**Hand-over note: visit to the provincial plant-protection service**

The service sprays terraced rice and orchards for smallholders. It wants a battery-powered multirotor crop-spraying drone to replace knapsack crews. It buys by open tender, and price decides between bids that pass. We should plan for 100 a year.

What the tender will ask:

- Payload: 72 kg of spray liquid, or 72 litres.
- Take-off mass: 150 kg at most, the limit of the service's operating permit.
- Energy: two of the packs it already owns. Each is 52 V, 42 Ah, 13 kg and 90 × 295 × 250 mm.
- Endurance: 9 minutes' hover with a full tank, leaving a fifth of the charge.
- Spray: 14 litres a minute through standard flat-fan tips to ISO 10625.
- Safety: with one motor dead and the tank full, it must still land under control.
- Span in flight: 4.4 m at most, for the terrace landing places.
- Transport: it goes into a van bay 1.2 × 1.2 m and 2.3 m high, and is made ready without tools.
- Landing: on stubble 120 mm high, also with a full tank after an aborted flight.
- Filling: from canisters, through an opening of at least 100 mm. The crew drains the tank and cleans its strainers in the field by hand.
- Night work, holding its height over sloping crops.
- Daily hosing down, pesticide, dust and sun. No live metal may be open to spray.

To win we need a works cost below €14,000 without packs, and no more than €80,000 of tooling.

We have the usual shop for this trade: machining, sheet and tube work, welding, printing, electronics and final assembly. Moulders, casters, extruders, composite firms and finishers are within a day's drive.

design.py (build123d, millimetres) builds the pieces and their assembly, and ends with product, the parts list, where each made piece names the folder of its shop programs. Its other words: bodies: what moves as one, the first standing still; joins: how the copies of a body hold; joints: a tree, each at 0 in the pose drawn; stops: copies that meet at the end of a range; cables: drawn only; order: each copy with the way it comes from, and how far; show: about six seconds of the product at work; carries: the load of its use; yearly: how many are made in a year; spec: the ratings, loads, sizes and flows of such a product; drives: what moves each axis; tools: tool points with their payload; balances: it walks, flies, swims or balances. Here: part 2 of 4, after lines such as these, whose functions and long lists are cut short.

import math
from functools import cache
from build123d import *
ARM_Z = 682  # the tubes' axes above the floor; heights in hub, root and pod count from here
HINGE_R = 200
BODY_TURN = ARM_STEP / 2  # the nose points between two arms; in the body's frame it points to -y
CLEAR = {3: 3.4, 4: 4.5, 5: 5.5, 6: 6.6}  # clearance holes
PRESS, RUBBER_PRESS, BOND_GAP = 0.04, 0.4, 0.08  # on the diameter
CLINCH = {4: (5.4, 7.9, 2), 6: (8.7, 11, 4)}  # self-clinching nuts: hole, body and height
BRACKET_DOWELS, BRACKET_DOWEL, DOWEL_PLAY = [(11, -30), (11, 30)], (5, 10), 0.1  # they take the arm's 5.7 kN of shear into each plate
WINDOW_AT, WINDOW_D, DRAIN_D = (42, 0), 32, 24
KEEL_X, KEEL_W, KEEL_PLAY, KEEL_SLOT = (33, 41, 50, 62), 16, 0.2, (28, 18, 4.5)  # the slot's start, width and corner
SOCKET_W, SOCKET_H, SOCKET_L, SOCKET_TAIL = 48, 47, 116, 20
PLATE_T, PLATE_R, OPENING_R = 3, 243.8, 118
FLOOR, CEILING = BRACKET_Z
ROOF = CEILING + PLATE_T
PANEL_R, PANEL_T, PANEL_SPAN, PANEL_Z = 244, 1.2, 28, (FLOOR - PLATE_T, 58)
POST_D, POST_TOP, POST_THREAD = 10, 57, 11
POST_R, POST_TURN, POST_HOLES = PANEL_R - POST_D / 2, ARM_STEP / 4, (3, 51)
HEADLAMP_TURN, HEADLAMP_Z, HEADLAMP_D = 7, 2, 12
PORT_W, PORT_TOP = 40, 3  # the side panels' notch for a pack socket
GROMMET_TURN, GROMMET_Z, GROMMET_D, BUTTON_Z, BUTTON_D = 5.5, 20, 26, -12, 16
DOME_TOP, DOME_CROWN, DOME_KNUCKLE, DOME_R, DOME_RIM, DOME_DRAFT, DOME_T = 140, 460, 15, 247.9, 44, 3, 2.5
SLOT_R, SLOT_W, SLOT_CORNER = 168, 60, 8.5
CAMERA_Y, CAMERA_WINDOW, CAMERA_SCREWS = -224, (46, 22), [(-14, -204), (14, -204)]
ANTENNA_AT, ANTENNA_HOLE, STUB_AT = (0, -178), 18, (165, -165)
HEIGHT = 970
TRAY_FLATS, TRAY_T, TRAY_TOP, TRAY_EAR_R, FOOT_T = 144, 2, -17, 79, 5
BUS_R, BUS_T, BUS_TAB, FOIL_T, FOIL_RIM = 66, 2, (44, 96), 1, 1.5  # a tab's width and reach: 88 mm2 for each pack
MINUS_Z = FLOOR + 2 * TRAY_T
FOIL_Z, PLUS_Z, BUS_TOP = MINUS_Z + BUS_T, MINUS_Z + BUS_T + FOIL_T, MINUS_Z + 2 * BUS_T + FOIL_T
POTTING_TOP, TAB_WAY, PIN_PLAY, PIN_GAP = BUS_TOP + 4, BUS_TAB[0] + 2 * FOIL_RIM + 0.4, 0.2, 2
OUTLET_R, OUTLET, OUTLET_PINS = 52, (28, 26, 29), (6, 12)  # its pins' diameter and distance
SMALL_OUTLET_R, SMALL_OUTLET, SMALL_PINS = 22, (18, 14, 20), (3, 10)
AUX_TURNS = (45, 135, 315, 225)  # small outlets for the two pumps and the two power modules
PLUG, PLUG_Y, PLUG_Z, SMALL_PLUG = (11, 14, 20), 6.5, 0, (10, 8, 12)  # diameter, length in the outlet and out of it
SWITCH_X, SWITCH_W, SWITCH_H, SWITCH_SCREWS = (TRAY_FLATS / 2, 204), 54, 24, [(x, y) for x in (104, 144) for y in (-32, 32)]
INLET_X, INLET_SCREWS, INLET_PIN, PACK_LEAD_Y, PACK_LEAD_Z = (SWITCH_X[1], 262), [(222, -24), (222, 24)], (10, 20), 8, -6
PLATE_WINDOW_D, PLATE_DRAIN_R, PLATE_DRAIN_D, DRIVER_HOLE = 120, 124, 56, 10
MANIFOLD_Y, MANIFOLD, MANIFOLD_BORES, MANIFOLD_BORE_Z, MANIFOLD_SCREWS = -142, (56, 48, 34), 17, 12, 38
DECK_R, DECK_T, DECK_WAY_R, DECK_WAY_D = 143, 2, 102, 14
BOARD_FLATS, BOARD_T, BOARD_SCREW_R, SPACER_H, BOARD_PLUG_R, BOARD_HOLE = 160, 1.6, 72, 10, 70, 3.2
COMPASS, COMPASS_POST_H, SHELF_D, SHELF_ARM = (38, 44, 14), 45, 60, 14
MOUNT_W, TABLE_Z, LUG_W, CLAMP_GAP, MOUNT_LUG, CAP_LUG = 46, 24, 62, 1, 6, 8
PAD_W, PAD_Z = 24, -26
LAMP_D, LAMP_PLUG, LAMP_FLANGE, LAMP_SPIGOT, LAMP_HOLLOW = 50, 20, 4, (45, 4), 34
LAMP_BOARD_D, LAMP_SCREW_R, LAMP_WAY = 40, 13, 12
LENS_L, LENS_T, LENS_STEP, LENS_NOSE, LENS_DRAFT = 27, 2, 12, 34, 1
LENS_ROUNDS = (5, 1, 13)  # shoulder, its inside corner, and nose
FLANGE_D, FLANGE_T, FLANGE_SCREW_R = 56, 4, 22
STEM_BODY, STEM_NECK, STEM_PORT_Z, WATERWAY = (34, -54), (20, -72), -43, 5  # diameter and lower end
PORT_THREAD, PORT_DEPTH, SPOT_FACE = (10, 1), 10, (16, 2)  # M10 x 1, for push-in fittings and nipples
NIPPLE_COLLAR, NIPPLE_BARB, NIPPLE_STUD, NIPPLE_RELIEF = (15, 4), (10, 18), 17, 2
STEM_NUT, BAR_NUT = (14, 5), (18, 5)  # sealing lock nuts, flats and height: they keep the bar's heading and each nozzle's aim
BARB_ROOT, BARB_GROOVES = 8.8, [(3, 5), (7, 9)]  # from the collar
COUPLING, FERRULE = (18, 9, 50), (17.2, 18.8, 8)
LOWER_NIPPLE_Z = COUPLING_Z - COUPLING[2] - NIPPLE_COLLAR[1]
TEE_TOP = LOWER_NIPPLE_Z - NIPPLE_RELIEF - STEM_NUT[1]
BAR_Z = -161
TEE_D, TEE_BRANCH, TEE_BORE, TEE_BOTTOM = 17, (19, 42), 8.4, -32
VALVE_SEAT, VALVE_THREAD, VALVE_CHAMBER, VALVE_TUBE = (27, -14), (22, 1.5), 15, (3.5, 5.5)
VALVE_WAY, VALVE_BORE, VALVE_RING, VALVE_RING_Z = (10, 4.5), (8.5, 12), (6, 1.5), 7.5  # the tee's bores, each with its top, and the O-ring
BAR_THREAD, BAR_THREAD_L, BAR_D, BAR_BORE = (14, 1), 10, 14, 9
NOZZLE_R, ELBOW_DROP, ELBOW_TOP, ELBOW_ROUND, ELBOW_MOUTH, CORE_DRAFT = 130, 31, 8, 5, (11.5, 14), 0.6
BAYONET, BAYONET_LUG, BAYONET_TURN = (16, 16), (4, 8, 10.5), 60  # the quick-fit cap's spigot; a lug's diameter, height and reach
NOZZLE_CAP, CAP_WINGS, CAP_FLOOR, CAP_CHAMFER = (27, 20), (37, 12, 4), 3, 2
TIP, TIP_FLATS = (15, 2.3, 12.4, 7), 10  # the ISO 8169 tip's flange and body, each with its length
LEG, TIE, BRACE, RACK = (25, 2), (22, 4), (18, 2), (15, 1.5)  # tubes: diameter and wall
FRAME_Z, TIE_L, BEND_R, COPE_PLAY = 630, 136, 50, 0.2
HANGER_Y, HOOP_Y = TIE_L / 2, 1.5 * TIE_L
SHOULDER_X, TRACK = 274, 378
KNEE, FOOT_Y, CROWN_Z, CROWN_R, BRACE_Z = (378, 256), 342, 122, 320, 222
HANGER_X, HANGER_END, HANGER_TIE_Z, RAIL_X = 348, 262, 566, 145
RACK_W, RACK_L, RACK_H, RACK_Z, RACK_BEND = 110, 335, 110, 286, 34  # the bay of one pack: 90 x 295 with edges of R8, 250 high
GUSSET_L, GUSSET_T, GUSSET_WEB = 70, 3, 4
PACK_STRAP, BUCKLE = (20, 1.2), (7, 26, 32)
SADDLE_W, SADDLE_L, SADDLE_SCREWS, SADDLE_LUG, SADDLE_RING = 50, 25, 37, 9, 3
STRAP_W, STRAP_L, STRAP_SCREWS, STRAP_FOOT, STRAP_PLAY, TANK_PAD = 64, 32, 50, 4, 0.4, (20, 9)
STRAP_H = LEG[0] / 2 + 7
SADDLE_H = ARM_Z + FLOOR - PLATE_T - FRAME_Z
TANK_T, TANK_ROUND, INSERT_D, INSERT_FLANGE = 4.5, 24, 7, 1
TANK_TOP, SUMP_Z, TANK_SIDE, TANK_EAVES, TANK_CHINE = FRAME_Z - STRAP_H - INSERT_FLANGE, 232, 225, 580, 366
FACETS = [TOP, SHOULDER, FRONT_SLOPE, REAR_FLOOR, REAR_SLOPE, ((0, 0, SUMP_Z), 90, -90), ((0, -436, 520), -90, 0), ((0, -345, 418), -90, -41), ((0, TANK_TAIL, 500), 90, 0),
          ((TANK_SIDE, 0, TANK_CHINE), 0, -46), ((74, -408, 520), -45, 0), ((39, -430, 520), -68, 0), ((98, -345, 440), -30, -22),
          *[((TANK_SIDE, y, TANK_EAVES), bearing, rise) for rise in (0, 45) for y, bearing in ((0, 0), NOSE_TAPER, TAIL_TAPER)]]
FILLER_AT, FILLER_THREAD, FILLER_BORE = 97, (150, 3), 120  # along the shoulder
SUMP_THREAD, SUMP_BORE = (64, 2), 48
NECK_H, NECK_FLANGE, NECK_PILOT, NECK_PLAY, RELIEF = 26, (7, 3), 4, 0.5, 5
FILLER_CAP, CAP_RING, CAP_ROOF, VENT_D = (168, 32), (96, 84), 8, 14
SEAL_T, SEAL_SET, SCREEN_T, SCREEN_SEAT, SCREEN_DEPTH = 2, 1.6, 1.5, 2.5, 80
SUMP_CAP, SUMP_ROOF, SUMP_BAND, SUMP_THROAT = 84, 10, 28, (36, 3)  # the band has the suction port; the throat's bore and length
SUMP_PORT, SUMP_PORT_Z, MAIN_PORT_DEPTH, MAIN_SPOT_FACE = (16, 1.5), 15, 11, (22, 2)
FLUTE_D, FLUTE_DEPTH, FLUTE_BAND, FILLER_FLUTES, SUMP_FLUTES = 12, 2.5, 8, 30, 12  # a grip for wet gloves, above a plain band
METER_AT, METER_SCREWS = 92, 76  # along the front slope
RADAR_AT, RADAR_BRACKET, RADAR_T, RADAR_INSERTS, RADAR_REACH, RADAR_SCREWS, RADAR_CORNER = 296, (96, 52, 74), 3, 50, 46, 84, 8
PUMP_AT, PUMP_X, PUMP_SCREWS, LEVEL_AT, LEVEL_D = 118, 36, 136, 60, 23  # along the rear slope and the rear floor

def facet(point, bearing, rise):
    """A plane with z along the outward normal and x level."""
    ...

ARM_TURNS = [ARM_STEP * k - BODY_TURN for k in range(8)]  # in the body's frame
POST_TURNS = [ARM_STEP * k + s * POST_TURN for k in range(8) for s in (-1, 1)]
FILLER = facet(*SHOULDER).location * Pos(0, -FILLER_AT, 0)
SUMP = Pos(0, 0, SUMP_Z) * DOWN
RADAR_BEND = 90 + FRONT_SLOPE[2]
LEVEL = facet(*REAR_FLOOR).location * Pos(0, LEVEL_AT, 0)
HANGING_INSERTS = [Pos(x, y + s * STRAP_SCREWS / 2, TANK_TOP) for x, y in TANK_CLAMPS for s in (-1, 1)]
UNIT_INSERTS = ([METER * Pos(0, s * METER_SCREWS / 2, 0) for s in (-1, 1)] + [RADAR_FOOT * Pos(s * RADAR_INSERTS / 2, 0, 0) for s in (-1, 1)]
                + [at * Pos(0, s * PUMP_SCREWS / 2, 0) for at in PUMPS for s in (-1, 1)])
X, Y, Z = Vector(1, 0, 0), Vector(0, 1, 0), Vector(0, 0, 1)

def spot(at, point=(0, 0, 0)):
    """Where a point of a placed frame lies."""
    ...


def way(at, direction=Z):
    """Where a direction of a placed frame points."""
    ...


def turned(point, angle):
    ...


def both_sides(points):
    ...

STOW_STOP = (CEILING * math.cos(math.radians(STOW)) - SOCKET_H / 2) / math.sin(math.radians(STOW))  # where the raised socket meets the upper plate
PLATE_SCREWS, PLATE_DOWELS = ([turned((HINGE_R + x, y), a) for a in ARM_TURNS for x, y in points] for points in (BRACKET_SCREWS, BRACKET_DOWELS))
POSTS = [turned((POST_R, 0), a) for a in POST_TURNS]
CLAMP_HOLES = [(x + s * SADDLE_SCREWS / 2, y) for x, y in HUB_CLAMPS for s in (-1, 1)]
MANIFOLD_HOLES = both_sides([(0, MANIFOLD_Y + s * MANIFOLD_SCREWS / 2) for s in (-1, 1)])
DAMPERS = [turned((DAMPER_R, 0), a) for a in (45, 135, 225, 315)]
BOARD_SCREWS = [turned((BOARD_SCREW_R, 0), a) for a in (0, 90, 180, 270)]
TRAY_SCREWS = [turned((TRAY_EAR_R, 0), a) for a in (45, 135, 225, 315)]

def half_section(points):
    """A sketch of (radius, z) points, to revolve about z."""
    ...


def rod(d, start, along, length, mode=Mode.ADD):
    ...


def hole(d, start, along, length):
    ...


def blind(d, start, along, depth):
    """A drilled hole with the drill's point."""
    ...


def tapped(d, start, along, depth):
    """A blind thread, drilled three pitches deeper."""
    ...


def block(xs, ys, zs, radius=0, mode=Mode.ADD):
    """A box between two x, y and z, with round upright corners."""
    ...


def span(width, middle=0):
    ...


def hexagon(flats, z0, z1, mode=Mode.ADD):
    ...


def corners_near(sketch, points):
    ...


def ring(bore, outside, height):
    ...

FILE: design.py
def make_lamp_board():
    with BuildPart() as board:
        with BuildSketch():
            Circle(LAMP_BOARD_D / 2)
            with GridLocations(0, 2 * LAMP_SCREW_R, 1, 2):
                Circle(BOARD_HOLE / 2, mode=Mode.SUBTRACT)
        extrude(amount=BOARD_T)
    return board.part


def lens_body(wall):
    """Half a section of the lens, or of the room in it: a drum over the board, and a narrower nose."""
    foot, nose, lean = LAMP_SPIGOT[0] / 2 + 0.1 + LENS_T - wall, LENS_NOSE / 2 - wall, math.tan(math.radians(LENS_DRAFT))
    corners = [(foot - LENS_STEP * lean, LENS_STEP - wall), (nose, LENS_STEP - wall), (nose - (LENS_L - LENS_STEP) * lean, LENS_L - wall)]
    with BuildSketch(Plane.XZ) as section:
        Polygon((0, 0), (foot, 0), *corners, (0, LENS_L - wall), align=None)
        for corner, radius, grown in zip(corners, LENS_ROUNDS, (-wall, wall, -wall)):
            fillet(corners_near(section, [corner]), radius + grown)
    return section.sketch


def make_lamp_lens():
    with BuildPart() as lens:
        revolve(lens_body(0), Axis.Z)
        revolve(lens_body(LENS_T), Axis.Z, mode=Mode.SUBTRACT)
    return lens.part


# ================================================================ spray bar
STEM = [(STEM_NECK[0] / 2 - 1, STEM_NECK[1]), (STEM_NECK[0] / 2, STEM_NECK[1] + 1), (STEM_NECK[0] / 2, STEM_BODY[1] - 5), (STEM_BODY[0] / 2, STEM_BODY[1] + 2),
        (STEM_BODY[0] / 2, PAD_Z - FLANGE_T), (FLANGE_D / 2 - 1, PAD_Z - FLANGE_T), (FLANGE_D / 2, PAD_Z - FLANGE_T + 1), (FLANGE_D / 2, PAD_Z)]
STEM_BORE_DEPTH = STEM_PORT_Z - STEM_NECK[1] + 2
NIPPLE_DEPTH = NIPPLE_STUD + 1.5 * PORT_THREAD[1]
PORT_DRILL = NIPPLE_DEPTH + 2 * PORT_THREAD[1]
STEM_PORT_X = SPOT_FACE[1] - STEM_BODY[0] / 2
SIDE_PORT_DRILL = -STEM_PORT_X - 1


def make_stem_flange():
    """The hose comes in at the side, where its fitting's O-ring seals on a spot face, and the liquid leaves downward."""
    with BuildPart() as flange:
        revolve(half_section([(0, STEM_NECK[1]), *STEM, (0, PAD_Z)]), Axis.Z)
        blind(WATERWAY, (0, 0, STEM_NECK[1]), Z, STEM_BORE_DEPTH)
        hole(SPOT_FACE[0], (STEM_PORT_X, 0, STEM_PORT_Z), -X, SPOT_FACE[1])
        for start, along, threaded, depth in (((0, 0, STEM_NECK[1]), Z, NIPPLE_DEPTH, PORT_DRILL), ((STEM_PORT_X, 0, STEM_PORT_Z), X, PORT_DEPTH, SIDE_PORT_DRILL)):
            hole(PORT_THREAD[0], start, along, threaded)
            blind(PORT_THREAD[0] - PORT_THREAD[1], start, along, depth)
        for x in (-FLANGE_SCREW_R, FLANGE_SCREW_R):
            hole(CLEAR[4], (x, 0, PAD_Z), -Z, FLANGE_T)
    return flange.part


NIPPLE_STUD_SIDE = [(PORT_THREAD[0] / 2 - 0.7, NIPPLE_STUD), (PORT_THREAD[0] / 2, NIPPLE_STUD - 0.7), (PORT_THREAD[0] / 2, NIPPLE_RELIEF), (4.2, NIPPLE_RELIEF), (4.2, 0), (NIPPLE_COLLAR[0] / 2, 0)]
NIPPLE_END = -NIPPLE_COLLAR[1] - NIPPLE_BARB[1]
NIPPLE_BARB_SIDE = [(NIPPLE_COLLAR[0] / 2, -NIPPLE_COLLAR[1]), (NIPPLE_BARB[0] / 2, -NIPPLE_COLLAR[1]), (NIPPLE_BARB[0] / 2, NIPPLE_END + 3), (NIPPLE_BARB[0] / 2 - 0.8, NIPPLE_END)]


def make_stem_nipple():
    """One at each end of the rubber coupling, which a ferrule squeezes into its grooves. The collar is knurled."""
    with BuildPart() as nipple:
        revolve(half_section([(WATERWAY / 2, NIPPLE_STUD), *NIPPLE_STUD_SIDE, *NIPPLE_BARB_SIDE, (WATERWAY / 2, NIPPLE_END)]), Axis.Z)
        for near, far in BARB_GROOVES:
            top, bottom = -NIPPLE_COLLAR[1] - near, -NIPPLE_COLLAR[1] - far
            revolve(half_section([(BARB_ROOT / 2, top), (NIPPLE_BARB[0], top), (NIPPLE_BARB[0], bottom), (BARB_ROOT / 2, bottom)]), Axis.Z, mode=Mode.SUBTRACT)
    return nipple.part


def make_stem_coupling():
    """Thick rubber hose, which gives way when the bar is knocked."""
    return ring(COUPLING[1], COUPLING[0], COUPLING[2])


def core_pin(d, mouth, along, length):
    """A drafted core, d across at its mouth."""
    with Locations(Plane(Vector(mouth), z_dir=along)):
        Cone(d / 2, d / 2 - length * math.tan(math.radians(CORE_DRAFT)), length, align=(Align.CENTER, Align.CENTER, Align.MIN))


def core_size(size):
    return size[0] - size[1]


# The tee's ports: thread, mouth, the way in, and the thread's depth.
TEE_PORTS = [(PORT_THREAD, Z * (TEE_TOP - BAR_Z), -Z, NIPPLE_DEPTH - (LOWER_NIPPLE_Z - TEE_TOP)), (VALVE_THREAD, Z * TEE_BOTTOM, Z, PORT_DEPTH), *[(BAR_THREAD, s * TEE_BRANCH[1] * X, -s * X, BAR_THREAD_L + 2) for s in (1, -1)]]


def tee_cores():
    """The moulded hollows behind the ports: inlet, valve chamber and both branches."""
    lengths = (TEE_TOP - BAR_Z - TEE_BOTTOM - VALVE_CHAMBER, 0, TEE_BRANCH[1], TEE_BRANCH[1])
    cores = []
    for (size, mouth, along, depth), length in zip(TEE_PORTS, lengths):
        with BuildPart() as core:
            core_pin(core_size(size), mouth, along, depth + 3 if length else VALVE_CHAMBER)
            if length:
                core_pin(TEE_BORE, mouth, along, length)
        cores.append(core.part)
    return cores


def moulded_tee():
    (outside, step), cores = VALVE_SEAT, tee_cores()
    with BuildPart() as tee:
        revolve(half_section([(0, TEE_TOP - BAR_Z), (TEE_D / 2, TEE_TOP - BAR_Z), (TEE_D / 2, step + 2), (outside / 2, step), (outside / 2, TEE_BOTTOM), (0, TEE_BOTTOM)]), Axis.Z)
        for along in (X, -X):
            rod(BAR_D + 1, (0, 0, 0), along, TEE_BRANCH[1])
            rod(TEE_BRANCH[0], along * TEE_BRANCH[1], -along, 2 * BAR_THREAD_L)
        add(cores, mode=Mode.SUBTRACT)
    return tee.part


def make_spray_tee():
    """Its cored holes are drilled out and tapped. The seat for the drip valve's O-ring is drilled in line with that valve's thread."""
    with BuildPart() as tee:
        add(moulded_tee())
        for size, mouth, along, depth in TEE_PORTS:
            blind(core_size(size), mouth, along, depth + 2 * size[1])
            hole(size[0], mouth, along, depth)
        for d, top in (VALVE_WAY, VALVE_BORE):
            blind(d, (0, 0, TEE_BOTTOM), Z, top - TEE_BOTTOM)
    return tee.part


ARM_START, ARM_COLLAR = TEE_BRANCH[1] - BAR_THREAD_L, TEE_BRANCH[1] + BAR_NUT[1] + 3 * BAR_THREAD[1]  # the elbow is turned to point down, and locked by its nut


def nozzle_arm_cores():
    with BuildPart() as along:
        core_pin(BAR_BORE, (ARM_START, 0, 0), X, NOZZLE_R - ARM_START)
    with BuildPart() as down:
        core_pin(BAR_BORE, (NOZZLE_R, 0, -ELBOW_DROP), Z, ELBOW_DROP + BAR_BORE / 2)
        core_pin(ELBOW_MOUTH[0], (NOZZLE_R, 0, -ELBOW_DROP), Z, ELBOW_MOUTH[1])
    return along.part, down.part


def make_nozzle_arm():
    """From the tee out along x, and down through an elbow to the bayonet for the nozzle's cap."""
    cores = nozzle_arm_cores()
    with BuildPart() as arm:
        rod(BAR_D, (NOZZLE_R, 0, -ELBOW_DROP), Z, ELBOW_TOP + ELBOW_DROP)
        fillet(arm.faces().sort_by(Axis.Z)[-1].edges(), ELBOW_ROUND)
        rod(BAR_THREAD[0], (ARM_START, 0, 0), X, ARM_COLLAR - ARM_START)
        rod(BAR_D + 2, (ARM_COLLAR, 0, 0), X, 3)
        with Locations(Plane.YZ.offset(ARM_COLLAR)):
            Cone(BAR_D / 2, BAR_D / 2 - 0.5, NOZZLE_R - ARM_COLLAR, align=(Align.CENTER, Align.CENTER, Align.MIN))
        rod(BAYONET[0], (NOZZLE_R, 0, -ELBOW_DROP), Z, BAYONET[1])
        lug, height, reach = BAYONET_LUG
        with Locations(*[Plane((NOZZLE_R, s * BAYONET[0] / 3, height - ELBOW_DROP), z_dir=s * Y) for s in (-1, 1)]):
            Cone(lug / 2 + 0.05, lug / 2 - 0.05, reach - BAYONET[0] / 3, align=(Align.CENTER, Align.CENTER, Align.MIN))
        add(cores, mode=Mode.SUBTRACT)
    return arm.part


def tip_section(play=0):
    with BuildSketch() as section:
        Circle(TIP[2] / 2 + play)
        Rectangle(TIP[0], TIP_FLATS + 2 * play, mode=Mode.INTERSECT)
    return section.sketch


def make_nozzle_cap():
    """A bayonet cap, which stops on the lugs of the elbow, whose end lies at z = 0. Its slot takes the tip's flats, so the fan always stands alike."""
    (d, height), (reach, wing_h, wing_t), (lug, lug_z, lug_reach), slot = NOZZLE_CAP, CAP_WINGS, BAYONET_LUG, tip_section(0.15)
    bottom, track = -TIP[1] - CAP_FLOOR, lug_reach + 0.5
    with BuildPart() as cap:
        revolve(half_section([(0, bottom), (d / 2 - CAP_CHAMFER, bottom), (d / 2, bottom + CAP_CHAMFER), (d / 2 - 0.4, bottom + height), (0, bottom + height)]), Axis.Z)
        with BuildSketch(Plane.XY.offset(bottom + CAP_CHAMFER)):
            with PolarLocations(0, 3, angular_range=180):
                SlotOverall(reach, wing_t)
        extrude(amount=wing_h, taper=1)
        hole(BAYONET[0] + 0.4, (0, 0, -TIP[1]), Z, height)
        extrude(slot, bottom, mode=Mode.SUBTRACT)
        for turn in (90, 270):
            revolve(Rot(0, 0, turn) * half_section([(0, lug_z - lug), (track, lug_z - lug), (track, lug_z + lug / 2), (0, lug_z + lug / 2)]), Axis.Z, BAYONET_TURN, mode=Mode.SUBTRACT)
        for turn, top in ((0, lug_z + lug / 2), (BAYONET_TURN, height)):
            with BuildSketch(Plane.XY.offset(lug_z - lug)):
                Rectangle(lug + 0.2, 2 * track, rotation=turn)
            extrude(amount=top - lug_z + lug, mode=Mode.SUBTRACT)
    return cap.part


def make_nozzle_tip():
    """A flat-fan tip, ISO 10625 size 03, with its gasket and strainer."""
    (flange, thick, _, length), body = TIP, tip_section()
    with BuildPart() as tip:
        extrude(body, -thick - length)
        revolve(half_section([(0, 12), (5, 12), (5, 0), (flange / 2, 0), (flange / 2, -thick), (0, -thick)]), Axis.Z)
        revolve(half_section([(0, 12), (2, 12), (2, 1.5 - length), (0.6, -length), (0.6, -thick - length), (0, -thick - length)]), Axis.Z, mode=Mode.SUBTRACT)
    return tip.part


def make_drip_valve():
    """A diaphragm check valve in a screw cap, M22 x 1.5. The head of its inlet tube seals in the tee above the branches, so all liquid passes the diaphragm."""
    outside, thread, (bore, tube), seal = VALVE_SEAT[0], VALVE_THREAD[0], VALVE_TUBE, VALVE_RING_Z - TEE_BOTTOM
    head, groove = VALVE_BORE[0] / 2 - 0.1, VALVE_RING[0] / 2 + 0.05
    with BuildPart() as valve:
        revolve(half_section([(0, 7), (thread / 2 - 1, 7), (thread / 2, 6), (thread / 2, 0), (outside / 2 + 1.5, 0), (outside / 2 + 1.5, -9), (outside / 2 - 3, -15), (0, -15)]), Axis.Z)
        revolve(half_section([(0, 7), (5, 7), (5, 13), (tube / 2, 13), (tube / 2, seal - 2.5), (head, seal - 2), (head, seal - 1), (groove, seal - 1), (groove, seal + 1), (head, seal + 1),
                              (head, seal + 2), (head - 0.6, seal + 3), (0, seal + 3)]), Axis.Z)
        hole(bore, (0, 0, 8), Z, seal)
        hole(3, (-5, 0, 10), X, 10)
    return valve.part


def push_in(thread, hose, length):
    """A straight push-in fitting with an O-ring in its shoulder; its thread points to -z."""
    with BuildPart() as fitting:
        rod(thread, (0, 0, 0), -Z, 8)
        hexagon(thread + 2, 0, 6)
        revolve(half_section([(0, 6), (hose / 2 + 2.5, 6), (hose / 2 + 2.5, length - 3), (hose / 2 + 1, length - 3), (hose / 2 + 1, length - 1.5), (hose / 2 + 3, length - 1.5),
                              (hose / 2 + 3, length), (0, length)]), Axis.Z)
        hole(hose - 3, (0, 0, -8), Z, length + 8)
    return fitting.part


FITTING_L, MAIN_FITTING_L = 18, 22


# ================================================================ hub
UNIT_FEET = both_sides(SWITCH_SCREWS + INLET_SCREWS) + TRAY_SCREWS
DOWEL_HOLES = [(BRACKET_DOWEL[0] + DOWEL_PLAY, p) for p in PLATE_DOWELS]
LOWER_PLATE_HOLES = [(CLINCH[6][0], STUB_AT)] + [(CLINCH[4][0], p) for p in UNIT_FEET + MANIFOLD_HOLES] + DOWEL_HOLES
UPPER_PLATE_HOLES = [(CLINCH[4][0], p) for p in DAMPERS] + [(CLINCH[6][0], ANTENNA_AT)] + DOWEL_HOLES


def lower_plate_outline():
    with BuildSketch() as plan:
        Circle(PLATE_R)
        with Locations(PLATE_SCREWS + CLAMP_HOLES):
            Circle(CLEAR[5] / 2, mode=Mode.SUBTRACT)
        with Locations(POSTS):
            Circle(CLEAR[4] / 2, mode=Mode.SUBTRACT)
        with PolarLocations(HINGE_R, 8, BODY_TURN):
            Circle(DRAIN_D / 2, mode=Mode.SUBTRACT)
        with PolarLocations(HINGE_R + KEEL_X[0], 8, BODY_TURN):
            Rectangle(PLATE_R, KEEL_SLOT[1], align=(Align.MIN, Align.CENTER), mode=Mode.SUBTRACT)
        Circle(PLATE_WINDOW_D / 2, mode=Mode.SUBTRACT)
        with PolarLocations(PLATE_DRAIN_R, 4, 45):  # rain and leaks run straight out
            Circle(PLATE_DRAIN_D / 2, mode=Mode.SUBTRACT)
    return plan.sketch


def upper_plate_outline():
    with BuildSketch() as plan:
        Circle(PLATE_R)
        Circle(OPENING_R, mode=Mode.SUBTRACT)
        with PolarLocations(HINGE_R + STOW_STOP, 8, BODY_TURN):  # a slot's end is the folded arm's stop
            Rectangle(PLATE_R, SOCKET_W + 1, align=(Align.MIN, Align.CENTER), mode=Mode.SUBTRACT)
        with PolarLocations(POST_R + POST_D, 16, POST_TURN):
            SlotCenterToCenter(2 * POST_D, POST_D + 0.4, mode=Mode.SUBTRACT)
        with Locations(PLATE_SCREWS):
            Circle(CLEAR[5] / 2, mode=Mode.SUBTRACT)
        with Locations(CLAMP_HOLES):  # for the key of the hub bolts
            Circle(DRIVER_HOLE / 2, mode=Mode.SUBTRACT)
    return plan.sketch


def plate(outline, thickness, holes=()):
    with BuildPart() as piece:
        extrude(outline, thickness, dir=Z)
        for d, (x, y) in holes:
            hole(d, (x, y, 0), Z, thickness)
    return piece.part


def make_lower_plate():
    return plate(lower_plate_outline(), PLATE_T, LOWER_PLATE_HOLES)


def make_upper_plate():
    return plate(upper_plate_outline(), PLATE_T, UPPER_PLATE_HOLES + [(3, p) for p in CAMERA_SCREWS])


EDGE_POST = [(POST_D / 2 - 0.6, FLOOR), (POST_D / 2, FLOOR + 0.6), (POST_D / 2, POST_TOP - 0.6), (POST_D / 2 - 0.6, POST_TOP)]


def make_edge_post():
    """Takes the screws of a side panel and of the dome."""
    with BuildPart() as post:
        revolve(half_section([(0, FLOOR), *EDGE_POST, (0, POST_TOP)]), Axis.Z)
        tapped(4, (0, 0, FLOOR), Z, POST_THREAD)
        for z in POST_HOLES:
            hole(4, (-POST_D / 2, 0, z), X, POST_D)
    return post.part


# A panel's openings: angle from its middle, height and diameter.
PANEL_SCREW_HOLES = [(s * POST_TURN, z, CLEAR[4]) for s in (-1, 1) for z in POST_HOLES]
FRONT_HOLES = [(s * HEADLAMP_TURN, HEADLAMP_Z, HEADLAMP_D + 0.4) for s in (-1, 1)]
REAR_HOLES = [(s * GROMMET_TURN, GROMMET_Z, GROMMET_D) for s in (-1, 1)] + [(0, BUTTON_Z, BUTTON_D + 0.4)]


def panel(holes=(), port=False):
    """Closes the hub between two brackets; its middle lies on +x."""
    with BuildPart() as piece:
        section = half_section([(PANEL_R, PANEL_Z[0]), (PANEL_R + PANEL_T, PANEL_Z[0]), (PANEL_R + PANEL_T, PANEL_Z[1]), (PANEL_R, PANEL_Z[1])])
        revolve(Rot(0, 0, -PANEL_SPAN / 2) * section, Axis.Z, PANEL_SPAN)
        for angle, z, d in PANEL_SCREW_HOLES + list(holes):
            hole(d, (0, 0, z), X.rotate(Axis.Z, angle), 2 * PANEL_R)
        if port:
            block((0, 2 * PANEL_R), span(PORT_W), (PANEL_Z[0], PORT_TOP), mode=Mode.SUBTRACT)
    return piece.part


def make_side_panel():
    return panel()


def make_front_panel():
    return panel(FRONT_HOLES)


def make_rear_panel():
    return panel(REAR_HOLES)


def make_port_panel():
    return panel(port=True)


def dome_body(wall, rim=DOME_RIM):
    """Half a section of the dome, or of the room under it: crown, knuckle and drafted skirt."""
    centre, lean = DOME_TOP - DOME_CROWN, math.radians(DOME_DRAFT)
    knuckle_r = DOME_R - DOME_KNUCKLE
    slant = math.asin(knuckle_r / (DOME_CROWN - DOME_KNUCKLE))
    knuckle_z = centre + (DOME_CROWN - DOME_KNUCKLE) * math.cos(slant)
    small, large = DOME_KNUCKLE - wall, DOME_CROWN - wall
    joint = (large * math.sin(slant), centre + large * math.cos(slant))
    skirt = (knuckle_r + small * math.cos(lean), knuckle_z + small * math.sin(lean))
    with BuildSketch(Plane.XZ) as section:
        with BuildLine():
            RadiusArc((0, centre + large), joint, large)
            RadiusArc(joint, skirt, small)
            Polyline(skirt, (skirt[0] + (skirt[1] - rim) * math.tan(lean), rim), (0, rim), (0, centre + large))
        make_face()
    return section.sketch


def dome_height(r):
    """The crown's height at a radius."""
    return DOME_TOP - DOME_CROWN + math.sqrt(DOME_CROWN**2 - r**2)


def dome_openings():
    with BuildSketch() as plan:
        with PolarLocations(SLOT_R, 8, BODY_TURN):
            RectangleRounded(DOME_R - SLOT_R + 3 * SLOT_CORNER, SLOT_W, SLOT_CORNER, align=(Align.MIN, Align.CENTER))
        with Locations((0, CAMERA_Y)):
            RectangleRounded(*CAMERA_WINDOW, SLOT_CORNER)
        with Locations(ANTENNA_AT):
            Circle(ANTENNA_HOLE / 2)
    return plan.sketch


def make_dome():
    """Each arm folds up into one of its slots."""
    with BuildPart() as dome:
        revolve(dome_body(0), Axis.Z)
        revolve(dome_body(DOME_T), Axis.Z, mode=Mode.SUBTRACT)
        extrude(dome_openings(), DOME_TOP, dir=Z, mode=Mode.SUBTRACT)
        for angle in POST_TURNS:
            hole(CLEAR[4], (0, 0, POST_HOLES[1]), X.rotate(Axis.Z, angle), 2 * DOME_R)
    return dome.part


# ================================================================ electrics and manifolds in the hub
def bus_pins(s):
    """Diameter and place of the outlets' plus pins (s = -1) or minus pins (s = 1)."""
    return [(d, turned((r + s * apart / 2, 0), a)) for r, (d, apart), turns in ((OUTLET_R, OUTLET_PINS, ARM_TURNS), (SMALL_OUTLET_R, SMALL_PINS, AUX_TURNS)) for a in turns]


def bus_outline(rim=0, soldered=(), passing=()):
    """A disc with a tab for each main switch. Plus lies on minus, so that their magnetic fields cancel."""
    with BuildSketch() as plan:
        Circle(BUS_R + rim)
        RectangleRounded(2 * (BUS_TAB[1] + rim), BUS_TAB[0] + 2 * rim, 3)
        for pins, play in ((soldered, PIN_PLAY), (passing, 2 * (PIN_GAP - rim))):
            for d, point in pins:
                with Locations(point):
                    Circle((d + play) / 2, mode=Mode.SUBTRACT)
    return plan.sketch


def plus_busbar_outline():
    return bus_outline(0, bus_pins(-1), bus_pins(1))


def minus_busbar_outline():
    return bus_outline(0, bus_pins(1), bus_pins(-1))


def bus_insulator_outline():
    return bus_outline(FOIL_RIM, passing=bus_pins(-1) + bus_pins(1))


def make_plus_busbar():
    return plate(plus_busbar_outline(), BUS_T)


def make_minus_busbar():
    return plate(minus_busbar_outline(), BUS_T)


def make_bus_insulator():
    return plate(bus_insulator_outline(), FOIL_T)


def tray_room(top, mode=Mode.ADD):
    """The tray's hollow, and the notches that the tabs lie in."""
    with BuildSketch(Plane.XY.offset(FLOOR + TRAY_T)) as plan:
        RegularPolygon(TRAY_FLATS / 2 - TRAY_T, 8, major_radius=False, rotation=BODY_TURN)
    extrude(plan.sketch, top - FLOOR - TRAY_T, mode=mode)
    block(span(TRAY_FLATS), span(TAB_WAY), (MINUS_Z, top), mode=mode)


def make_bus_tray():
    """The busbars are potted in it. The main switches seal against its walls, so no live metal lies open in the hub."""
    with BuildPart() as tray:
        with BuildSketch(Plane.XY.offset(FLOOR)):
            RegularPolygon(TRAY_FLATS / 2, 8, major_radius=False, rotation=BODY_TURN)
        extrude(amount=TRAY_TOP - FLOOR)
        with BuildSketch(Plane.XY.offset(FLOOR)):
            with PolarLocations(TRAY_EAR_R, 4, 45):
                SlotCenterPoint((-6, 0), (0, 0), 12)
        extrude(amount=FOOT_T)
        tray_room(TRAY_TOP, Mode.SUBTRACT)
        for x, y in TRAY_SCREWS:
            hole(CLEAR[4], (x, y, FLOOR), Z, FOOT_T)
    return tray.part

def make_potting():
    layers = [(bus_outline(rim), z, thickness) for rim, z, thickness in ((0, MINUS_Z, BUS_T), (FOIL_RIM, FOIL_Z, FOIL_T), (0, PLUS_Z, BUS_T))]
    with BuildPart() as potting:
        tray_room(POTTING_TOP)
        for outline, z, thickness in layers:
            extrude(Pos(0, 0, z) * outline, thickness, mode=Mode.SUBTRACT)
        with BuildSketch(Plane.XY.offset(BUS_TOP)):
            for r, size, turns in ((OUTLET_R, OUTLET, ARM_TURNS), (SMALL_OUTLET_R, SMALL_OUTLET, AUX_TURNS)):
                with PolarLocations(r, len(turns), turns[0]):
                    RectangleRounded(*size[:2], 3)
        extrude(amount=POTTING_TOP - BUS_TOP, mode=Mode.SUBTRACT)
    return potting.part


def deck_outline():
    with BuildSketch() as plan:
        Circle(DECK_R)
        with Locations(DAMPERS):
            Circle(CLEAR[4] / 2, mode=Mode.SUBTRACT)
        with PolarLocations(DECK_WAY_R, 8, BODY_TURN):
            Circle(DECK_WAY_D / 2, mode=Mode.SUBTRACT)
        with PolarLocations(DECK_WAY_R, 4, 45):
            Circle(DECK_WAY_D / 2, mode=Mode.SUBTRACT)
        with Locations(BOARD_SCREWS):
            Circle(CLEAR[3] / 2, mode=Mode.SUBTRACT)
    return plan.sketch


def make_deck():
    return plate(deck_outline(), DECK_T)


def shelf_outline():
    with BuildSketch() as plan:
        Circle(SHELF_D / 2)
        with PolarLocations(0, 2, angular_range=180):
            SlotCenterToCenter(2 * BOARD_SCREW_R, SHELF_ARM)
        with Locations(BOARD_SCREWS):
            Circle(CLEAR[3] / 2, mode=Mode.SUBTRACT)
    return plan.sketch


def make_compass_shelf():
    """Holds the compass under the dome's crown, on the axis, where the fields of the eight arms' leads cancel."""
    return plate(shelf_outline(), DECK_T)


def make_signal_board():
    with BuildSketch() as plan:
        RegularPolygon(BOARD_FLATS / 2, 8, major_radius=False, rotation=BODY_TURN)
        with Locations(BOARD_SCREWS):
            Circle(BOARD_HOLE / 2, mode=Mode.SUBTRACT)
    return plate(plan.sketch, BOARD_T)


FEED_DEPTH = MANIFOLD[2] - MANIFOLD_BORE_Z + 3


def make_manifold():
    """One feed from above meets two cross bores, with an outlet at each of their ends."""
    length, width, height = MANIFOLD
    with BuildPart() as manifold:
        block(span(length), span(width), (0, height))
        for y in span(MANIFOLD_BORES):
            hole(PORT_THREAD[0] - PORT_THREAD[1], (-length / 2, y, MANIFOLD_BORE_Z), X, length)
            for along in (X, -X):
                hole(PORT_THREAD[0], Vector(0, y, MANIFOLD_BORE_Z) - along * length / 2, along, PORT_DEPTH)
        hole(SUMP_PORT[0], (0, 0, height), -Z, MAIN_PORT_DEPTH)
        blind(SUMP_PORT[0] - SUMP_PORT[1], (0, 0, height), -Z, FEED_DEPTH)
        for y in span(MANIFOLD_SCREWS):
            hole(CLEAR[4], (0, y, 0), Z, height)
    return manifold.part


ELBOW_H, ELBOW_L = 19, 24


def make_elbow_fitting():
    with BuildPart() as elbow:
        rod(SUMP_PORT[0], (0, 0, 0), -Z, 8)
        hexagon(19, 0, 7)
        rod(17, (0, 0, 7), Z, ELBOW_H + 2)
        rod(16, (0, 0, ELBOW_H), X, ELBOW_L)
        hole(8, (0, 0, -8), Z, ELBOW_H + 13)
        hole(7, (0, 0, ELBOW_H), X, ELBOW_L)
    return elbow.part


def standoff(d, height, thread, depth, stud, flats=False):
    """A bought post with a stud below and a tapped hole above."""
    with BuildPart() as post:
        if flats:
            hexagon(d, 0, height)
        else:
            rod(d, (0, 0, 0), Z, height)
        rod(thread, (0, 0, 0), -Z, stud)
        hole(thread, (0, 0, height), -Z, depth)
    return post.part


def outlet_body(size, pins):
    """It stands on the plus busbar; its longer pin reaches the minus busbar."""
    (length, width, height), (d, apart) = size, pins
    block(span(length), span(width), (0, height), 3)
    for x, reach in zip(span(apart), (BUS_T, BUS_TOP - MINUS_Z)):
        rod(d, (x, 0, 0), -Z, reach)


def make_outlet():
    length, width, height = OUTLET
    with BuildPart() as outlet:
        outlet_body(OUTLET, OUTLET_PINS)
        block(span(length - 6), span(width - 10), (height, height + 2), 2)  # the fuse's lid
        for y in (-PLUG_Y, PLUG_Y):
            hole(PLUG[0], (length / 2, y, PLUG_Z - BUS_TOP), -X, PLUG[1])
    return outlet.part


def make_small_outlet():
    with BuildPart() as outlet:
        outlet_body(SMALL_OUTLET, SMALL_PINS)
        hole(SMALL_PLUG[0], (0, 0, SMALL_OUTLET[2]), -Z, SMALL_PLUG[1])
    return outlet.part


def make_plug(d, inside, outside):
    """The outlet's face lies at z = 0. Slim enough to be drawn through an arm on its lead; without its key and latch."""
    r = (d + PRESS) / 2
    with BuildPart() as plug:
        revolve(half_section([(0, -inside), (r - 0.6, -inside), (r, 0.6 - inside), (r, outside - 5), (r - 1.5, outside), (0, outside)]), Axis.Z)
    return plug.part


def make_main_switch():
    """Its two-pole clip takes the busbars' tabs, and the pack socket plugs into its other end. The lower plate is its heat sink."""
    (x0, foot_y), (x1, _) = SWITCH_SCREWS[1], SWITCH_SCREWS[-1]
    with BuildPart() as switch:
        block(SWITCH_X, span(SWITCH_W), (0, SWITCH_H), 2)
        block((x0 - 6, x1 + 6), span(2 * foot_y + 10), (0, FOOT_T), 3)
        block((0, BUS_TAB[1] + 2 * FOIL_RIM), span(TAB_WAY), (MINUS_Z - FLOOR, BUS_TOP - FLOOR), mode=Mode.SUBTRACT)
        for x, y in SWITCH_SCREWS:
            hole(CLEAR[4], (x, y, 0), Z, FOOT_T)
        for y in (-PACK_LEAD_Y, PACK_LEAD_Y):
            hole(INLET_PIN[0] + 0.1, (SWITCH_X[1], y, SWITCH_H / 2), -X, INLET_PIN[1] + 1)
    return switch.part


def make_pack_socket():
    """With an anti-spark contact: the pack's own lead plugs in from outside, and latches."""
    with BuildPart() as socket:
        block(INLET_X, span(PORT_W - 2), (0, PORT_TOP - FLOOR - 1), 3)
        block(span(14, INLET_SCREWS[0][0]), span(58), (0, FOOT_T), 3)
        for x, y in INLET_SCREWS:
            hole(CLEAR[4], (x, y, 0), Z, FOOT_T)
        for y in (-PACK_LEAD_Y, PACK_LEAD_Y):
            hole(INLET_PIN[0], (INLET_X[1], y, PACK_LEAD_Z - FLOOR), -X, INLET_PIN[1])
            rod(INLET_PIN[0], (INLET_X[0], y, SWITCH_H / 2), -X, INLET_PIN[1])
    return socket.part


def module(length, width, height):
    with BuildPart() as case:
        block(span(length), span(width), (0, height), 4)
        chamfer(case.faces().sort_by(Axis.Z)[-1].edges(), 1.5)
    return case.part


def make_camera():
    """On a foot, with its head through the dome's window."""
    with BuildPart() as camera:
        block(span(38), (CAMERA_Y - 6, CAMERA_SCREWS[0][1] + 5), (0, 3), 3)
        block(span(CAMERA_WINDOW[0] - 3), span(CAMERA_WINDOW[1] - 3, CAMERA_Y), (0, 52), 7)
        hole(12, (0, CAMERA_Y - CAMERA_WINDOW[1] / 2, 43), Y, 4)
        for x, y in CAMERA_SCREWS:
            hole(CLEAR[3], (x, y, 0), Z, 3)
    return camera.part


def make_antenna():
    top = HEIGHT - ARM_Z - ROOF
    with BuildPart() as antenna:
        revolve(half_section([(0, -7), (3, -7), (3, 0), (7, 0), (7, 98), (5, 100), (5, 130), (2.5, 175), (0.8, 176), (0.8, top), (0, top)]), Axis.Z)
    return antenna.part


def make_stub_antenna():
    with BuildPart() as antenna:
        revolve(half_section([(0, -7), (3, -7), (3, 0), (6, 0), (5, 16), (3, 34), (0, 34)]), Axis.Z)
    return antenna.part


def panel_unit(thread, bezel, height, behind):
    """A lamp or button with a threaded barrel; the panel's face lies at z = 0."""
    with BuildPart() as unit:
        revolve(half_section([(0, -behind), (thread / 2, -behind), (thread / 2, 0), (bezel / 2, 0), (bezel / 2, height / 2), (bezel / 2 - height / 2, height), (0, height)]), Axis.Z)
    return unit.part


def make_grommet():
    r = GROMMET_D / 2
    with BuildPart() as grommet:
        revolve(half_section([(r - 2, 2), (r + 2, 2), (r + 2, 0), (r, 0), (r, -PANEL_T - 0.5), (r + 0.8, -PANEL_T - 0.5), (r - 0.5, -4), (r - 2, -4)]), Axis.Z)
    return grommet.part


def make_cable_tie():
    """Round a bundle just inside its grommet, which it can't pass."""
    return ring(GROMMET_D - 5, GROMMET_D - 1, 4.8)  # without its head


# ================================================================ landing frame
def bends(points, radii):
    """Each corner of a bent tube's path: where its arc starts, its middle and its end."""
    arcs = []
    for before, corner, after, radius in zip(points, points[1:], points[2:], radii):
        back, on = (Vector(before) - Vector(corner)).normalized(), (Vector(after) - Vector(corner)).normalized()
        half = math.radians(back.get_angle(on)) / 2
        arcs.append([Vector(corner) + v for v in (back * radius / math.tan(half), (back + on).normalized() * radius * (1 / math.sin(half) - 1), on * radius / math.tan(half))])
    return arcs


def bent_tube(points, radii, tube):
    with BuildPart() as piece:
        with BuildLine() as path:
            here = Vector(points[0])
            for start, middle, end in bends(points, radii):
                Line(here, start)
                ThreePointArc(start, middle, end)
                here = end
            Line(here, points[-1])
        with BuildSketch(Plane(points[0], z_dir=Vector(points[1]) - Vector(points[0]))):
            Circle(tube[0] / 2)
            Circle(tube[0] / 2 - tube[1], mode=Mode.SUBTRACT)
        sweep(path=path.wire())
    return piece.part


def leg_path():
    """Over the top, down a leg, along the arched skid and up again. The feet's corners lie so deep that their bends touch the floor."""
    z = 0
    for _ in range(8):
        half = [(0, -HOOP_Y, FRAME_Z), (SHOULDER_X, -HOOP_Y, FRAME_Z), (TRACK, -KNEE[0], KNEE[1]), (TRACK, -FOOT_Y, z)]
        points = half + [(TRACK, 0, CROWN_Z)] + [(x, -y, z) for x, y, z in half[::-1]]
        z -= Edge.make_three_point_arc(*bends(points[2:5], [BEND_R])[0]).arc_center.Z - BEND_R - LEG[0] / 2
    return points, [BEND_R] * 3 + [CROWN_R] + [BEND_R] * 3


LEG_PATH = leg_path()
HANGER_PATH = [(-HANGER_X, 0, HANGER_END - FRAME_Z), (-HANGER_X, 0, 0), (HANGER_X, 0, 0), (HANGER_X, 0, HANGER_END - FRAME_Z)], [BEND_R] * 2
LOOP_PATH = [(-RACK_W / 2, 0.1, 0), *[(sx * RACK_W / 2, sy * RACK_L / 2, 0) for sx, sy in ((-1, 1), (1, 1), (1, -1), (-1, -1))], (-RACK_W / 2, -0.1, 0)], [RACK_BEND] * 4
SHIN = Vector(LEG_PATH[0][2]) - Vector(LEG_PATH[0][3])
BRACE_AT = Pos(0, -KNEE[0] - SHIN.Y / SHIN.Z * (KNEE[1] - BRACE_Z), BRACE_Z) * Rot(-math.degrees(math.atan2(SHIN.Y, SHIN.Z)), 0, 0)


def make_landing_frame():
    return bent_tube(*LEG_PATH, LEG)


def make_hanger():
    return bent_tube(*HANGER_PATH, LEG)


def make_rack_loop():
    return bent_tube(*LOOP_PATH, RACK)


def coped_length(centres, meets):
    """The horns stop a quarter of the other tube's diameter short of its middle."""
    return centres - meets / 2


def coped_tube(tube, centres, meets):
    """Along x, notched at both ends for upright tubes."""
    length = coped_length(centres, meets)
    with BuildPart() as piece:
        with BuildSketch(Plane.YZ):
            Circle(tube[0] / 2)
            Circle(tube[0] / 2 - tube[1], mode=Mode.SUBTRACT)
        extrude(amount=length / 2, both=True)
        with GridLocations(centres, 0, 2, 1):
            Cylinder((meets + COPE_PLAY) / 2, 2 * tube[0], mode=Mode.SUBTRACT)
    return piece.part


def make_frame_tie():
    return coped_tube(TIE, TIE_L, LEG[0])


def make_cross_brace():
    return coped_tube(BRACE, 2 * TRACK, LEG[0])


def make_rack_strut():
    return coped_tube(RACK, RACK_H, RACK[0])


RACK_BAR_L = RACK_W + RACK[0] - 4


def make_rack_bar():
    """The pack stands on two of these."""
    return ring(RACK[0] - 2 * RACK[1], RACK[0], RACK_BAR_L)


def gusset_outline():
    """Round half of a hanger, whose axis is the origin, and along a rack's loop."""
    reach = LEG[0] / 2 + GUSSET_WEB
    with BuildSketch() as plan:
        Polygon((0, -reach), (reach - GUSSET_T, -GUSSET_L / 2), (reach, -GUSSET_L / 2), (reach, GUSSET_L / 2), (reach - GUSSET_T, GUSSET_L / 2), (0, reach), align=None)
        Circle((LEG[0] + COPE_PLAY) / 2, mode=Mode.SUBTRACT)
    return plan.sketch


def make_rack_gusset():
    return plate(gusset_outline(), GUSSET_T)


def make_pack_strap():
    """Let out, it goes over the pack and pulls it onto the bars."""
    (width, thickness), side = PACK_STRAP, (RACK_W + RACK[0]) / 2
    with BuildPart() as strap:
        with BuildSketch(Plane.XZ), Locations((0, RACK_H / 2)):
            for grown, mode in ((thickness, Mode.ADD), (0, Mode.SUBTRACT)):
                RectangleRounded(2 * (side + grown), RACK_H + RACK[0] + 2 * grown, RACK[0] / 2 + grown, mode=mode)
        extrude(amount=width / 2, both=True)
        block((side, side + BUCKLE[0]), span(BUCKLE[1]), span(BUCKLE[2], RACK_H / 2), 2)
    return strap.part


def tube_plug(tube):
    """A ribbed plug; the tube's end lies at z = 0."""
    r, bore = tube[0] / 2, tube[0] / 2 - tube[1]
    with BuildPart() as plug:
        ribs = [point for z in (-2, -5, -8) for point in ((bore - 0.6, z), (bore + RUBBER_PRESS / 2, z), (bore + RUBBER_PRESS / 2, z - 0.8), (bore - 0.6, z - 2))]
        revolve(half_section([(0, 2), (r - 1.5, 2), (r, 0.8), (r, 0), (bore - 0.6, 0), *ribs, (bore - 1.8, -10), (bore - 1.8, 0), (0, 0)]), Axis.Z)
    return plug.part


def saddle_section():
    with BuildSketch() as section:
        with Locations((0, CLAMP_GAP / 2)):
            Rectangle(SADDLE_W, SADDLE_H - CLAMP_GAP / 2, align=(Align.CENTER, Align.MIN))
        Circle(TIE[0] / 2, mode=Mode.SUBTRACT)
        fillet(section.vertices(), 0.5)
    return section.sketch


def strap_section():
    with BuildSketch() as section:
        Circle(TIE[0] / 2 + SADDLE_RING)
        with Locations((0, CLAMP_GAP / 2)):
            Rectangle(SADDLE_W, SADDLE_LUG, align=(Align.CENTER, Align.MIN))
            Rectangle(SADDLE_W, SADDLE_W, align=(Align.CENTER, Align.MAX), mode=Mode.SUBTRACT)
        Circle(TIE[0] / 2, mode=Mode.SUBTRACT)
        fillet(section.vertices(), 0.5)
    return section.sketch


def clamp_half(section, d):
    """Half a tube clamp, the tube along x."""
    with BuildPart() as half:
        extrude(Plane.YZ * section, SADDLE_L / 2, both=True)
        for y in span(SADDLE_SCREWS):
            hole(d, (0, y, 0), Z, SADDLE_H)
    return half.part


def make_saddle():
    return clamp_half(saddle_section(), CLEAR[5])


def tank_strap_section():
    inner = (LEG[0] + STRAP_PLAY) / 2
    with BuildSketch() as section:
        with Locations((0, -STRAP_H)):
            Rectangle(STRAP_W, STRAP_FOOT, align=(Align.CENTER, Align.MIN))
        for r, mode in ((inner + SADDLE_RING, Mode.ADD), (inner, Mode.SUBTRACT)):
            with Locations((0, -STRAP_PLAY / 2)):
                Circle(r, mode=mode)
                Rectangle(2 * r, STRAP_H - STRAP_PLAY / 2, align=(Align.CENTER, Align.MAX), mode=mode)
        fillet([v for v in section.vertices() if v.Y < -STRAP_PLAY], 1)
    return section.sketch


def make_tank_strap():
    """Hangs over a frame tube. Its bolts lie under the tubes, where a spanner reaches them with the hub in place."""
    with BuildPart() as strap:
        extrude(Plane.YZ * tank_strap_section(), STRAP_L / 2, both=True)
        for y in span(STRAP_SCREWS):
            hole(CLEAR[5], (0, y, -STRAP_H), Z, STRAP_FOOT)
    return strap.part


def make_hub_strap():  # tapped
    return clamp_half(strap_section(), 5)


# ================================================================ tank
@cache
def tank_core():
    """The faceted body that, grown by the corner radius, is the tank."""
    with BuildPart() as core:
        Box(2 * TANK_TOP, 2 * TANK_TOP, 3 * TANK_TOP)
        for (x, y, z), bearing, rise in FACETS:
            for plane in [facet((x, y, z), bearing, rise)] + [facet((-x, y, z), 180 - bearing, rise)] * (x > 0):
                split(bisect_by=plane.offset(-TANK_ROUND), keep=Keep.BOTTOM)
    return core.part


@cache
def tank_body(wall):
    """The tank's outside, or the room a wall further in."""
    core = tank_core()
    with BuildPart() as body:
        add(core)
        offset(amount=TANK_ROUND - wall)
    return body.part


TANK_HOLES = ([(at, bore + 2 * NECK_PILOT + NECK_PLAY) for at, bore in ((FILLER, FILLER_BORE), (SUMP, SUMP_BORE))] + [(at, INSERT_D) for at in HANGING_INSERTS + UNIT_INSERTS]
              + [(LEVEL, LEVEL_D)])


def make_tank():
    outside, room = tank_body(0), tank_body(TANK_T)
    with BuildPart() as tank:
        add(outside)
        add(room, mode=Mode.SUBTRACT)
        for at, d in TANK_HOLES:
            hole(d, spot(at, (0, 0, 1)), -way(at), TANK_T + 2)
    return tank.part


def neck_outside(size, bore, band):
    """From the rim down to the pilot's end; the tank's face lies at z = 0, and the flange is a band high."""
    r, flange, pilot, rim = size[0] / 2, size[0] / 2 + NECK_FLANGE[0], bore / 2 + NECK_PILOT, NECK_H - NECK_FLANGE[1] + band
    return [(r - size[1], rim), (r, rim - size[1]), (r, band + RELIEF), (r - size[1] * 0.75, band + RELIEF), (r - size[1] * 0.75, band),
            (flange, band), (flange, 0), (pilot, 0), (pilot, 1 - TANK_T), (pilot - 1, -TANK_T)]


FILLER_NECK, SUMP_NECK = neck_outside(FILLER_THREAD, FILLER_BORE, NECK_FLANGE[1]), neck_outside(SUMP_THREAD, SUMP_BORE, SUMP_BAND)
SUMP_H, SUMP_PORT_X = SUMP_NECK[0][1], MAIN_SPOT_FACE[1] - SUMP_NECK[5][0]
FILLER_INSIDE = [(FILLER_BORE / 2 + SCREEN_SEAT, NECK_H), (FILLER_BORE / 2 + SCREEN_SEAT, NECK_H - SCREEN_T), (FILLER_BORE / 2, NECK_H - SCREEN_T), (FILLER_BORE / 2, -TANK_T)]
SUMP_INSIDE = [(SUMP_BORE / 2, SUMP_H), (SUMP_BORE / 2, SUMP_THROAT[1]), (SUMP_THROAT[0] / 2, SUMP_THROAT[1]), (SUMP_THROAT[0] / 2, -TANK_T)]


def make_filler_neck():
    """Spin-welded onto the tank. A rebate sinks the screen's flange, so that the cap's seal bears on the rim itself."""
    with BuildPart() as neck:
        revolve(half_section(FILLER_NECK + FILLER_INSIDE[::-1]), Axis.Z)
    return neck.part


def make_sump_neck():
    """Spin-welded onto the tank. The liquid falls into the strainer and leaves by the side port, so the hose stays on when the cap comes off."""
    with BuildPart() as neck:
        revolve(half_section(SUMP_NECK + SUMP_INSIDE[::-1]), Axis.Z)
        mouth = (SUMP_PORT_X, 0, SUMP_PORT_Z)
        hole(MAIN_SPOT_FACE[0], mouth, -X, MAIN_SPOT_FACE[1])
        hole(SUMP_PORT[0], mouth, X, MAIN_PORT_DEPTH)
        hole(SUMP_PORT[0] - SUMP_PORT[1], mouth, X, -SUMP_PORT_X)
    return neck.part


def make_tank_insert():
    """A closed-end rivet nut, as set."""
    r = INSERT_D / 2
    with BuildPart() as insert:
        revolve(half_section([(0, -16), (r, -16), (r, -TANK_T - 2), (r + 2.5, -TANK_T - 1), (r + 2.5, -TANK_T), (r, -TANK_T), (r, 0), (r + 2.5, 0), (r + 2.5, INSERT_FLANGE),
                              (2.5, INSERT_FLANGE), (2.5, -14), (0, -14)]), Axis.Z)
    return insert.part


CAP_SKIRT = FILLER_CAP[1] - CAP_ROOF
FILLER_CAP_OUTSIDE = [(FILLER_CAP[0] / 2 - 1, -CAP_SKIRT), (FILLER_CAP[0] / 2, 1 - CAP_SKIRT), (FILLER_CAP[0] / 2, CAP_ROOF - 9), (FILLER_CAP[0] / 2 - 4, CAP_ROOF - 3), (FILLER_CAP[0] / 2 - 16, CAP_ROOF)]
FILLER_CAP_TOP = [(CAP_RING[0] / 2, CAP_ROOF), (CAP_RING[1] / 2, CAP_ROOF - 2.5), (VENT_D / 2, CAP_ROOF - 2.5)]


def cap_inside(thread, skirt):
    """Roof, thread relief, thread and mouth of a screw cap whose roof's underside lies at z = 0."""
    r = thread[0] / 2
    return [(r + 0.5, 0), (r + 0.5, -RELIEF), (r, -RELIEF), (r, -skirt)]


def flutes(d, count):
    with BuildSketch() as plan:
        with PolarLocations((d + FLUTE_D) / 2 - FLUTE_DEPTH, count):
            Circle(FLUTE_D / 2)
    return plan.sketch


def make_filler_cap():
    grip = Pos(0, 0, FLUTE_BAND - CAP_SKIRT) * flutes(FILLER_CAP[0], FILLER_FLUTES)
    with BuildPart() as cap:
        revolve(half_section(FILLER_CAP_OUTSIDE + FILLER_CAP_TOP + [(VENT_D / 2, 0)] + cap_inside(FILLER_THREAD, CAP_SKIRT)), Axis.Z)
        extrude(grip, FILLER_CAP[1], mode=Mode.SUBTRACT)
    return cap.part


SUMP_SKIRT = NECK_H - NECK_FLANGE[1] - 1
SUMP_CAP_OUTSIDE = [(SUMP_CAP / 2 - 1, -SUMP_SKIRT), (SUMP_CAP / 2, 1 - SUMP_SKIRT), (SUMP_CAP / 2, SUMP_ROOF - 3), (SUMP_CAP / 2 - 3, SUMP_ROOF)]


def make_sump_cap():
    """Holds the outlet strainer in the neck. The tank is emptied by the cock in its middle before it comes off."""
    grip = Pos(0, 0, FLUTE_BAND - SUMP_SKIRT) * flutes(SUMP_CAP, SUMP_FLUTES)
    with BuildPart() as cap:
        revolve(half_section(SUMP_CAP_OUTSIDE + [(0, SUMP_ROOF), (0, 0)] + cap_inside(SUMP_THREAD, SUMP_SKIRT)), Axis.Z)
        hole(PORT_THREAD[0], (0, 0, 0), Z, SUMP_ROOF)
        extrude(grip, SUMP_SKIRT + SUMP_ROOF, mode=Mode.SUBTRACT)
    return cap.part


def make_drain_cock():
    """Shut, with its lever across."""
    with BuildPart() as cock:
        rod(PORT_THREAD[0], (0, 0, 0), -Z, 8)
        hexagon(15, 0, 20)
        revolve(half_section([(2.5, 20), (4.5, 20), (4.5, 28), (3.5, 30), (2.5, 30)]), Axis.Z)
        rod(8, (0, 0, 11), Y, 13)
        block((-5, 20), (11, 14), span(8, 11), 1)
        hole(5, (0, 0, -8), Z, 14)
    return cock.part


def make_outlet_strainer():
    """A mesh sleeve between two rings, from the neck's throat at z = 0 to its rim, where the cap's seal presses it home."""
    bore, rim, height = SUMP_THROAT[0] / 2, SUMP_BORE / 2 - 0.2, SUMP_H - SUMP_THROAT[1]
    with BuildPart() as sleeve:
        revolve(half_section([(bore, 0), (rim, 0), (rim, 3), (bore + 1.5, 3), (bore + 1.5, height - 5), (rim, height - 5), (rim, height), (bore, height)]), Axis.Z)
        with Locations((0, 0, SUMP_PORT_Z - SUMP_THROAT[1])), PolarLocations(bore, 6):
            Cylinder(4, 8, rotation=(0, 90, 0), mode=Mode.SUBTRACT)
    return sleeve.part


def make_fill_screen():
    """A mesh basket whose flange lies in the filler's rebate; the flange's underside is z = 0."""
    r, flange, depth = FILLER_BORE / 2 - 0.3, FILLER_BORE + 2 * SCREEN_SEAT - 0.6, SCREEN_DEPTH
    with BuildPart() as basket:
        revolve(half_section([(0, -depth), (r - 8, -depth), (r, 0), (flange / 2, 0), (flange / 2, SCREEN_T), (r - 1, SCREEN_T), (r - 9, 1 - depth), (0, 1 - depth)]), Axis.Z)
        with PolarLocations(r / 2, 6), Locations((0, 0, -depth)):
            Cylinder(r / 6, 4, mode=Mode.SUBTRACT)  # the mesh windows
    return basket.part


def make_vent_valve():
    """Lets in air as fast as the pumps draw. Its barb snaps over the cap's roof."""
    r, roof = VENT_D / 2, FILLER_CAP_TOP[-1][1]
    with BuildPart() as valve:
        revolve(half_section([(3, roof + 2.5), (r - 1, roof + 2.5), (r + 0.8, roof), (r, roof), (r, 0), (r + 5, 0), (r + 4, -4), (3, -4)]), Axis.Z)
    return valve.part


RADAR_LEG, RADAR_BEND_R = 30, 4  # from the inserts to the bend, and its inner radius


def radar_shelf():
    """The frame of the bracket's level leg, in the bracket's own: z = 0 is its upper face, and +y points forward from the bend."""
    return Pos(0, RADAR_LEG, RADAR_T + RADAR_BEND_R) * Rot(RADAR_BEND, 0, 0) * Pos(0, 0, -RADAR_T - RADAR_BEND_R)


def make_radar_bracket():
    width, foot, shelf = RADAR_BRACKET
    with BuildPart() as bracket:
        block(span(width), (RADAR_LEG - foot, RADAR_LEG), (0, RADAR_T))
        revolve(bracket.faces().sort_by(Axis.Y)[-1], Axis((0, RADAR_LEG, RADAR_T + RADAR_BEND_R), X), RADAR_BEND)
        with Locations(radar_shelf()):
            Box(width, shelf, RADAR_T, align=(Align.CENTER, Align.MIN, Align.MIN))
        fillet(bracket.edges().filter_by(Axis((0, 0, 0), way(radar_shelf()))).sort_by(Axis.Y)[-2:], RADAR_CORNER)
        for s in (-1, 1):
            hole(CLEAR[5], (s * RADAR_INSERTS / 2, 0, 0), Z, RADAR_T)
            hole(CLINCH[4][0], spot(radar_shelf(), (s * RADAR_SCREWS / 2, RADAR_REACH, 0)), way(radar_shelf()), RADAR_T)
    return bracket.part


def make_radar():
    """Hangs along +z from its flange; the nub is its pressure vent."""
    with BuildPart() as radar:
        block(span(RADAR_BRACKET[0]), span(2 * (RADAR_BRACKET[2] - RADAR_REACH)), (0, 5), RADAR_CORNER)
        revolve(half_section([(0, 5), (36, 5), (37, 66), (34, 78), (24, 85), (6, 88), (2, 106), (0, 106)]), Axis.Z)
        for x in span(RADAR_SCREWS):
            hole(CLEAR[4], (x, 0, 0), Z, 5)
    return radar.part


METER_H, METER_PORT = 68, 42


def make_flow_meter():
    with BuildPart() as meter:
        block(span(40), span(METER_SCREWS + 16), (0, 4), 5)
        block(span(68), span(60), (0, METER_H), 6)
        rod(14, (0, 0, 34), -X, METER_PORT)
        for z in (24, 44):
            rod(12, (0, 0, z), X, METER_PORT)
        for y in span(METER_SCREWS):
            hole(CLEAR[5], (0, y, 0), Z, 4)
    return meter.part


PUMP_AXIS, PUMP_PORT_Z = 30, 66
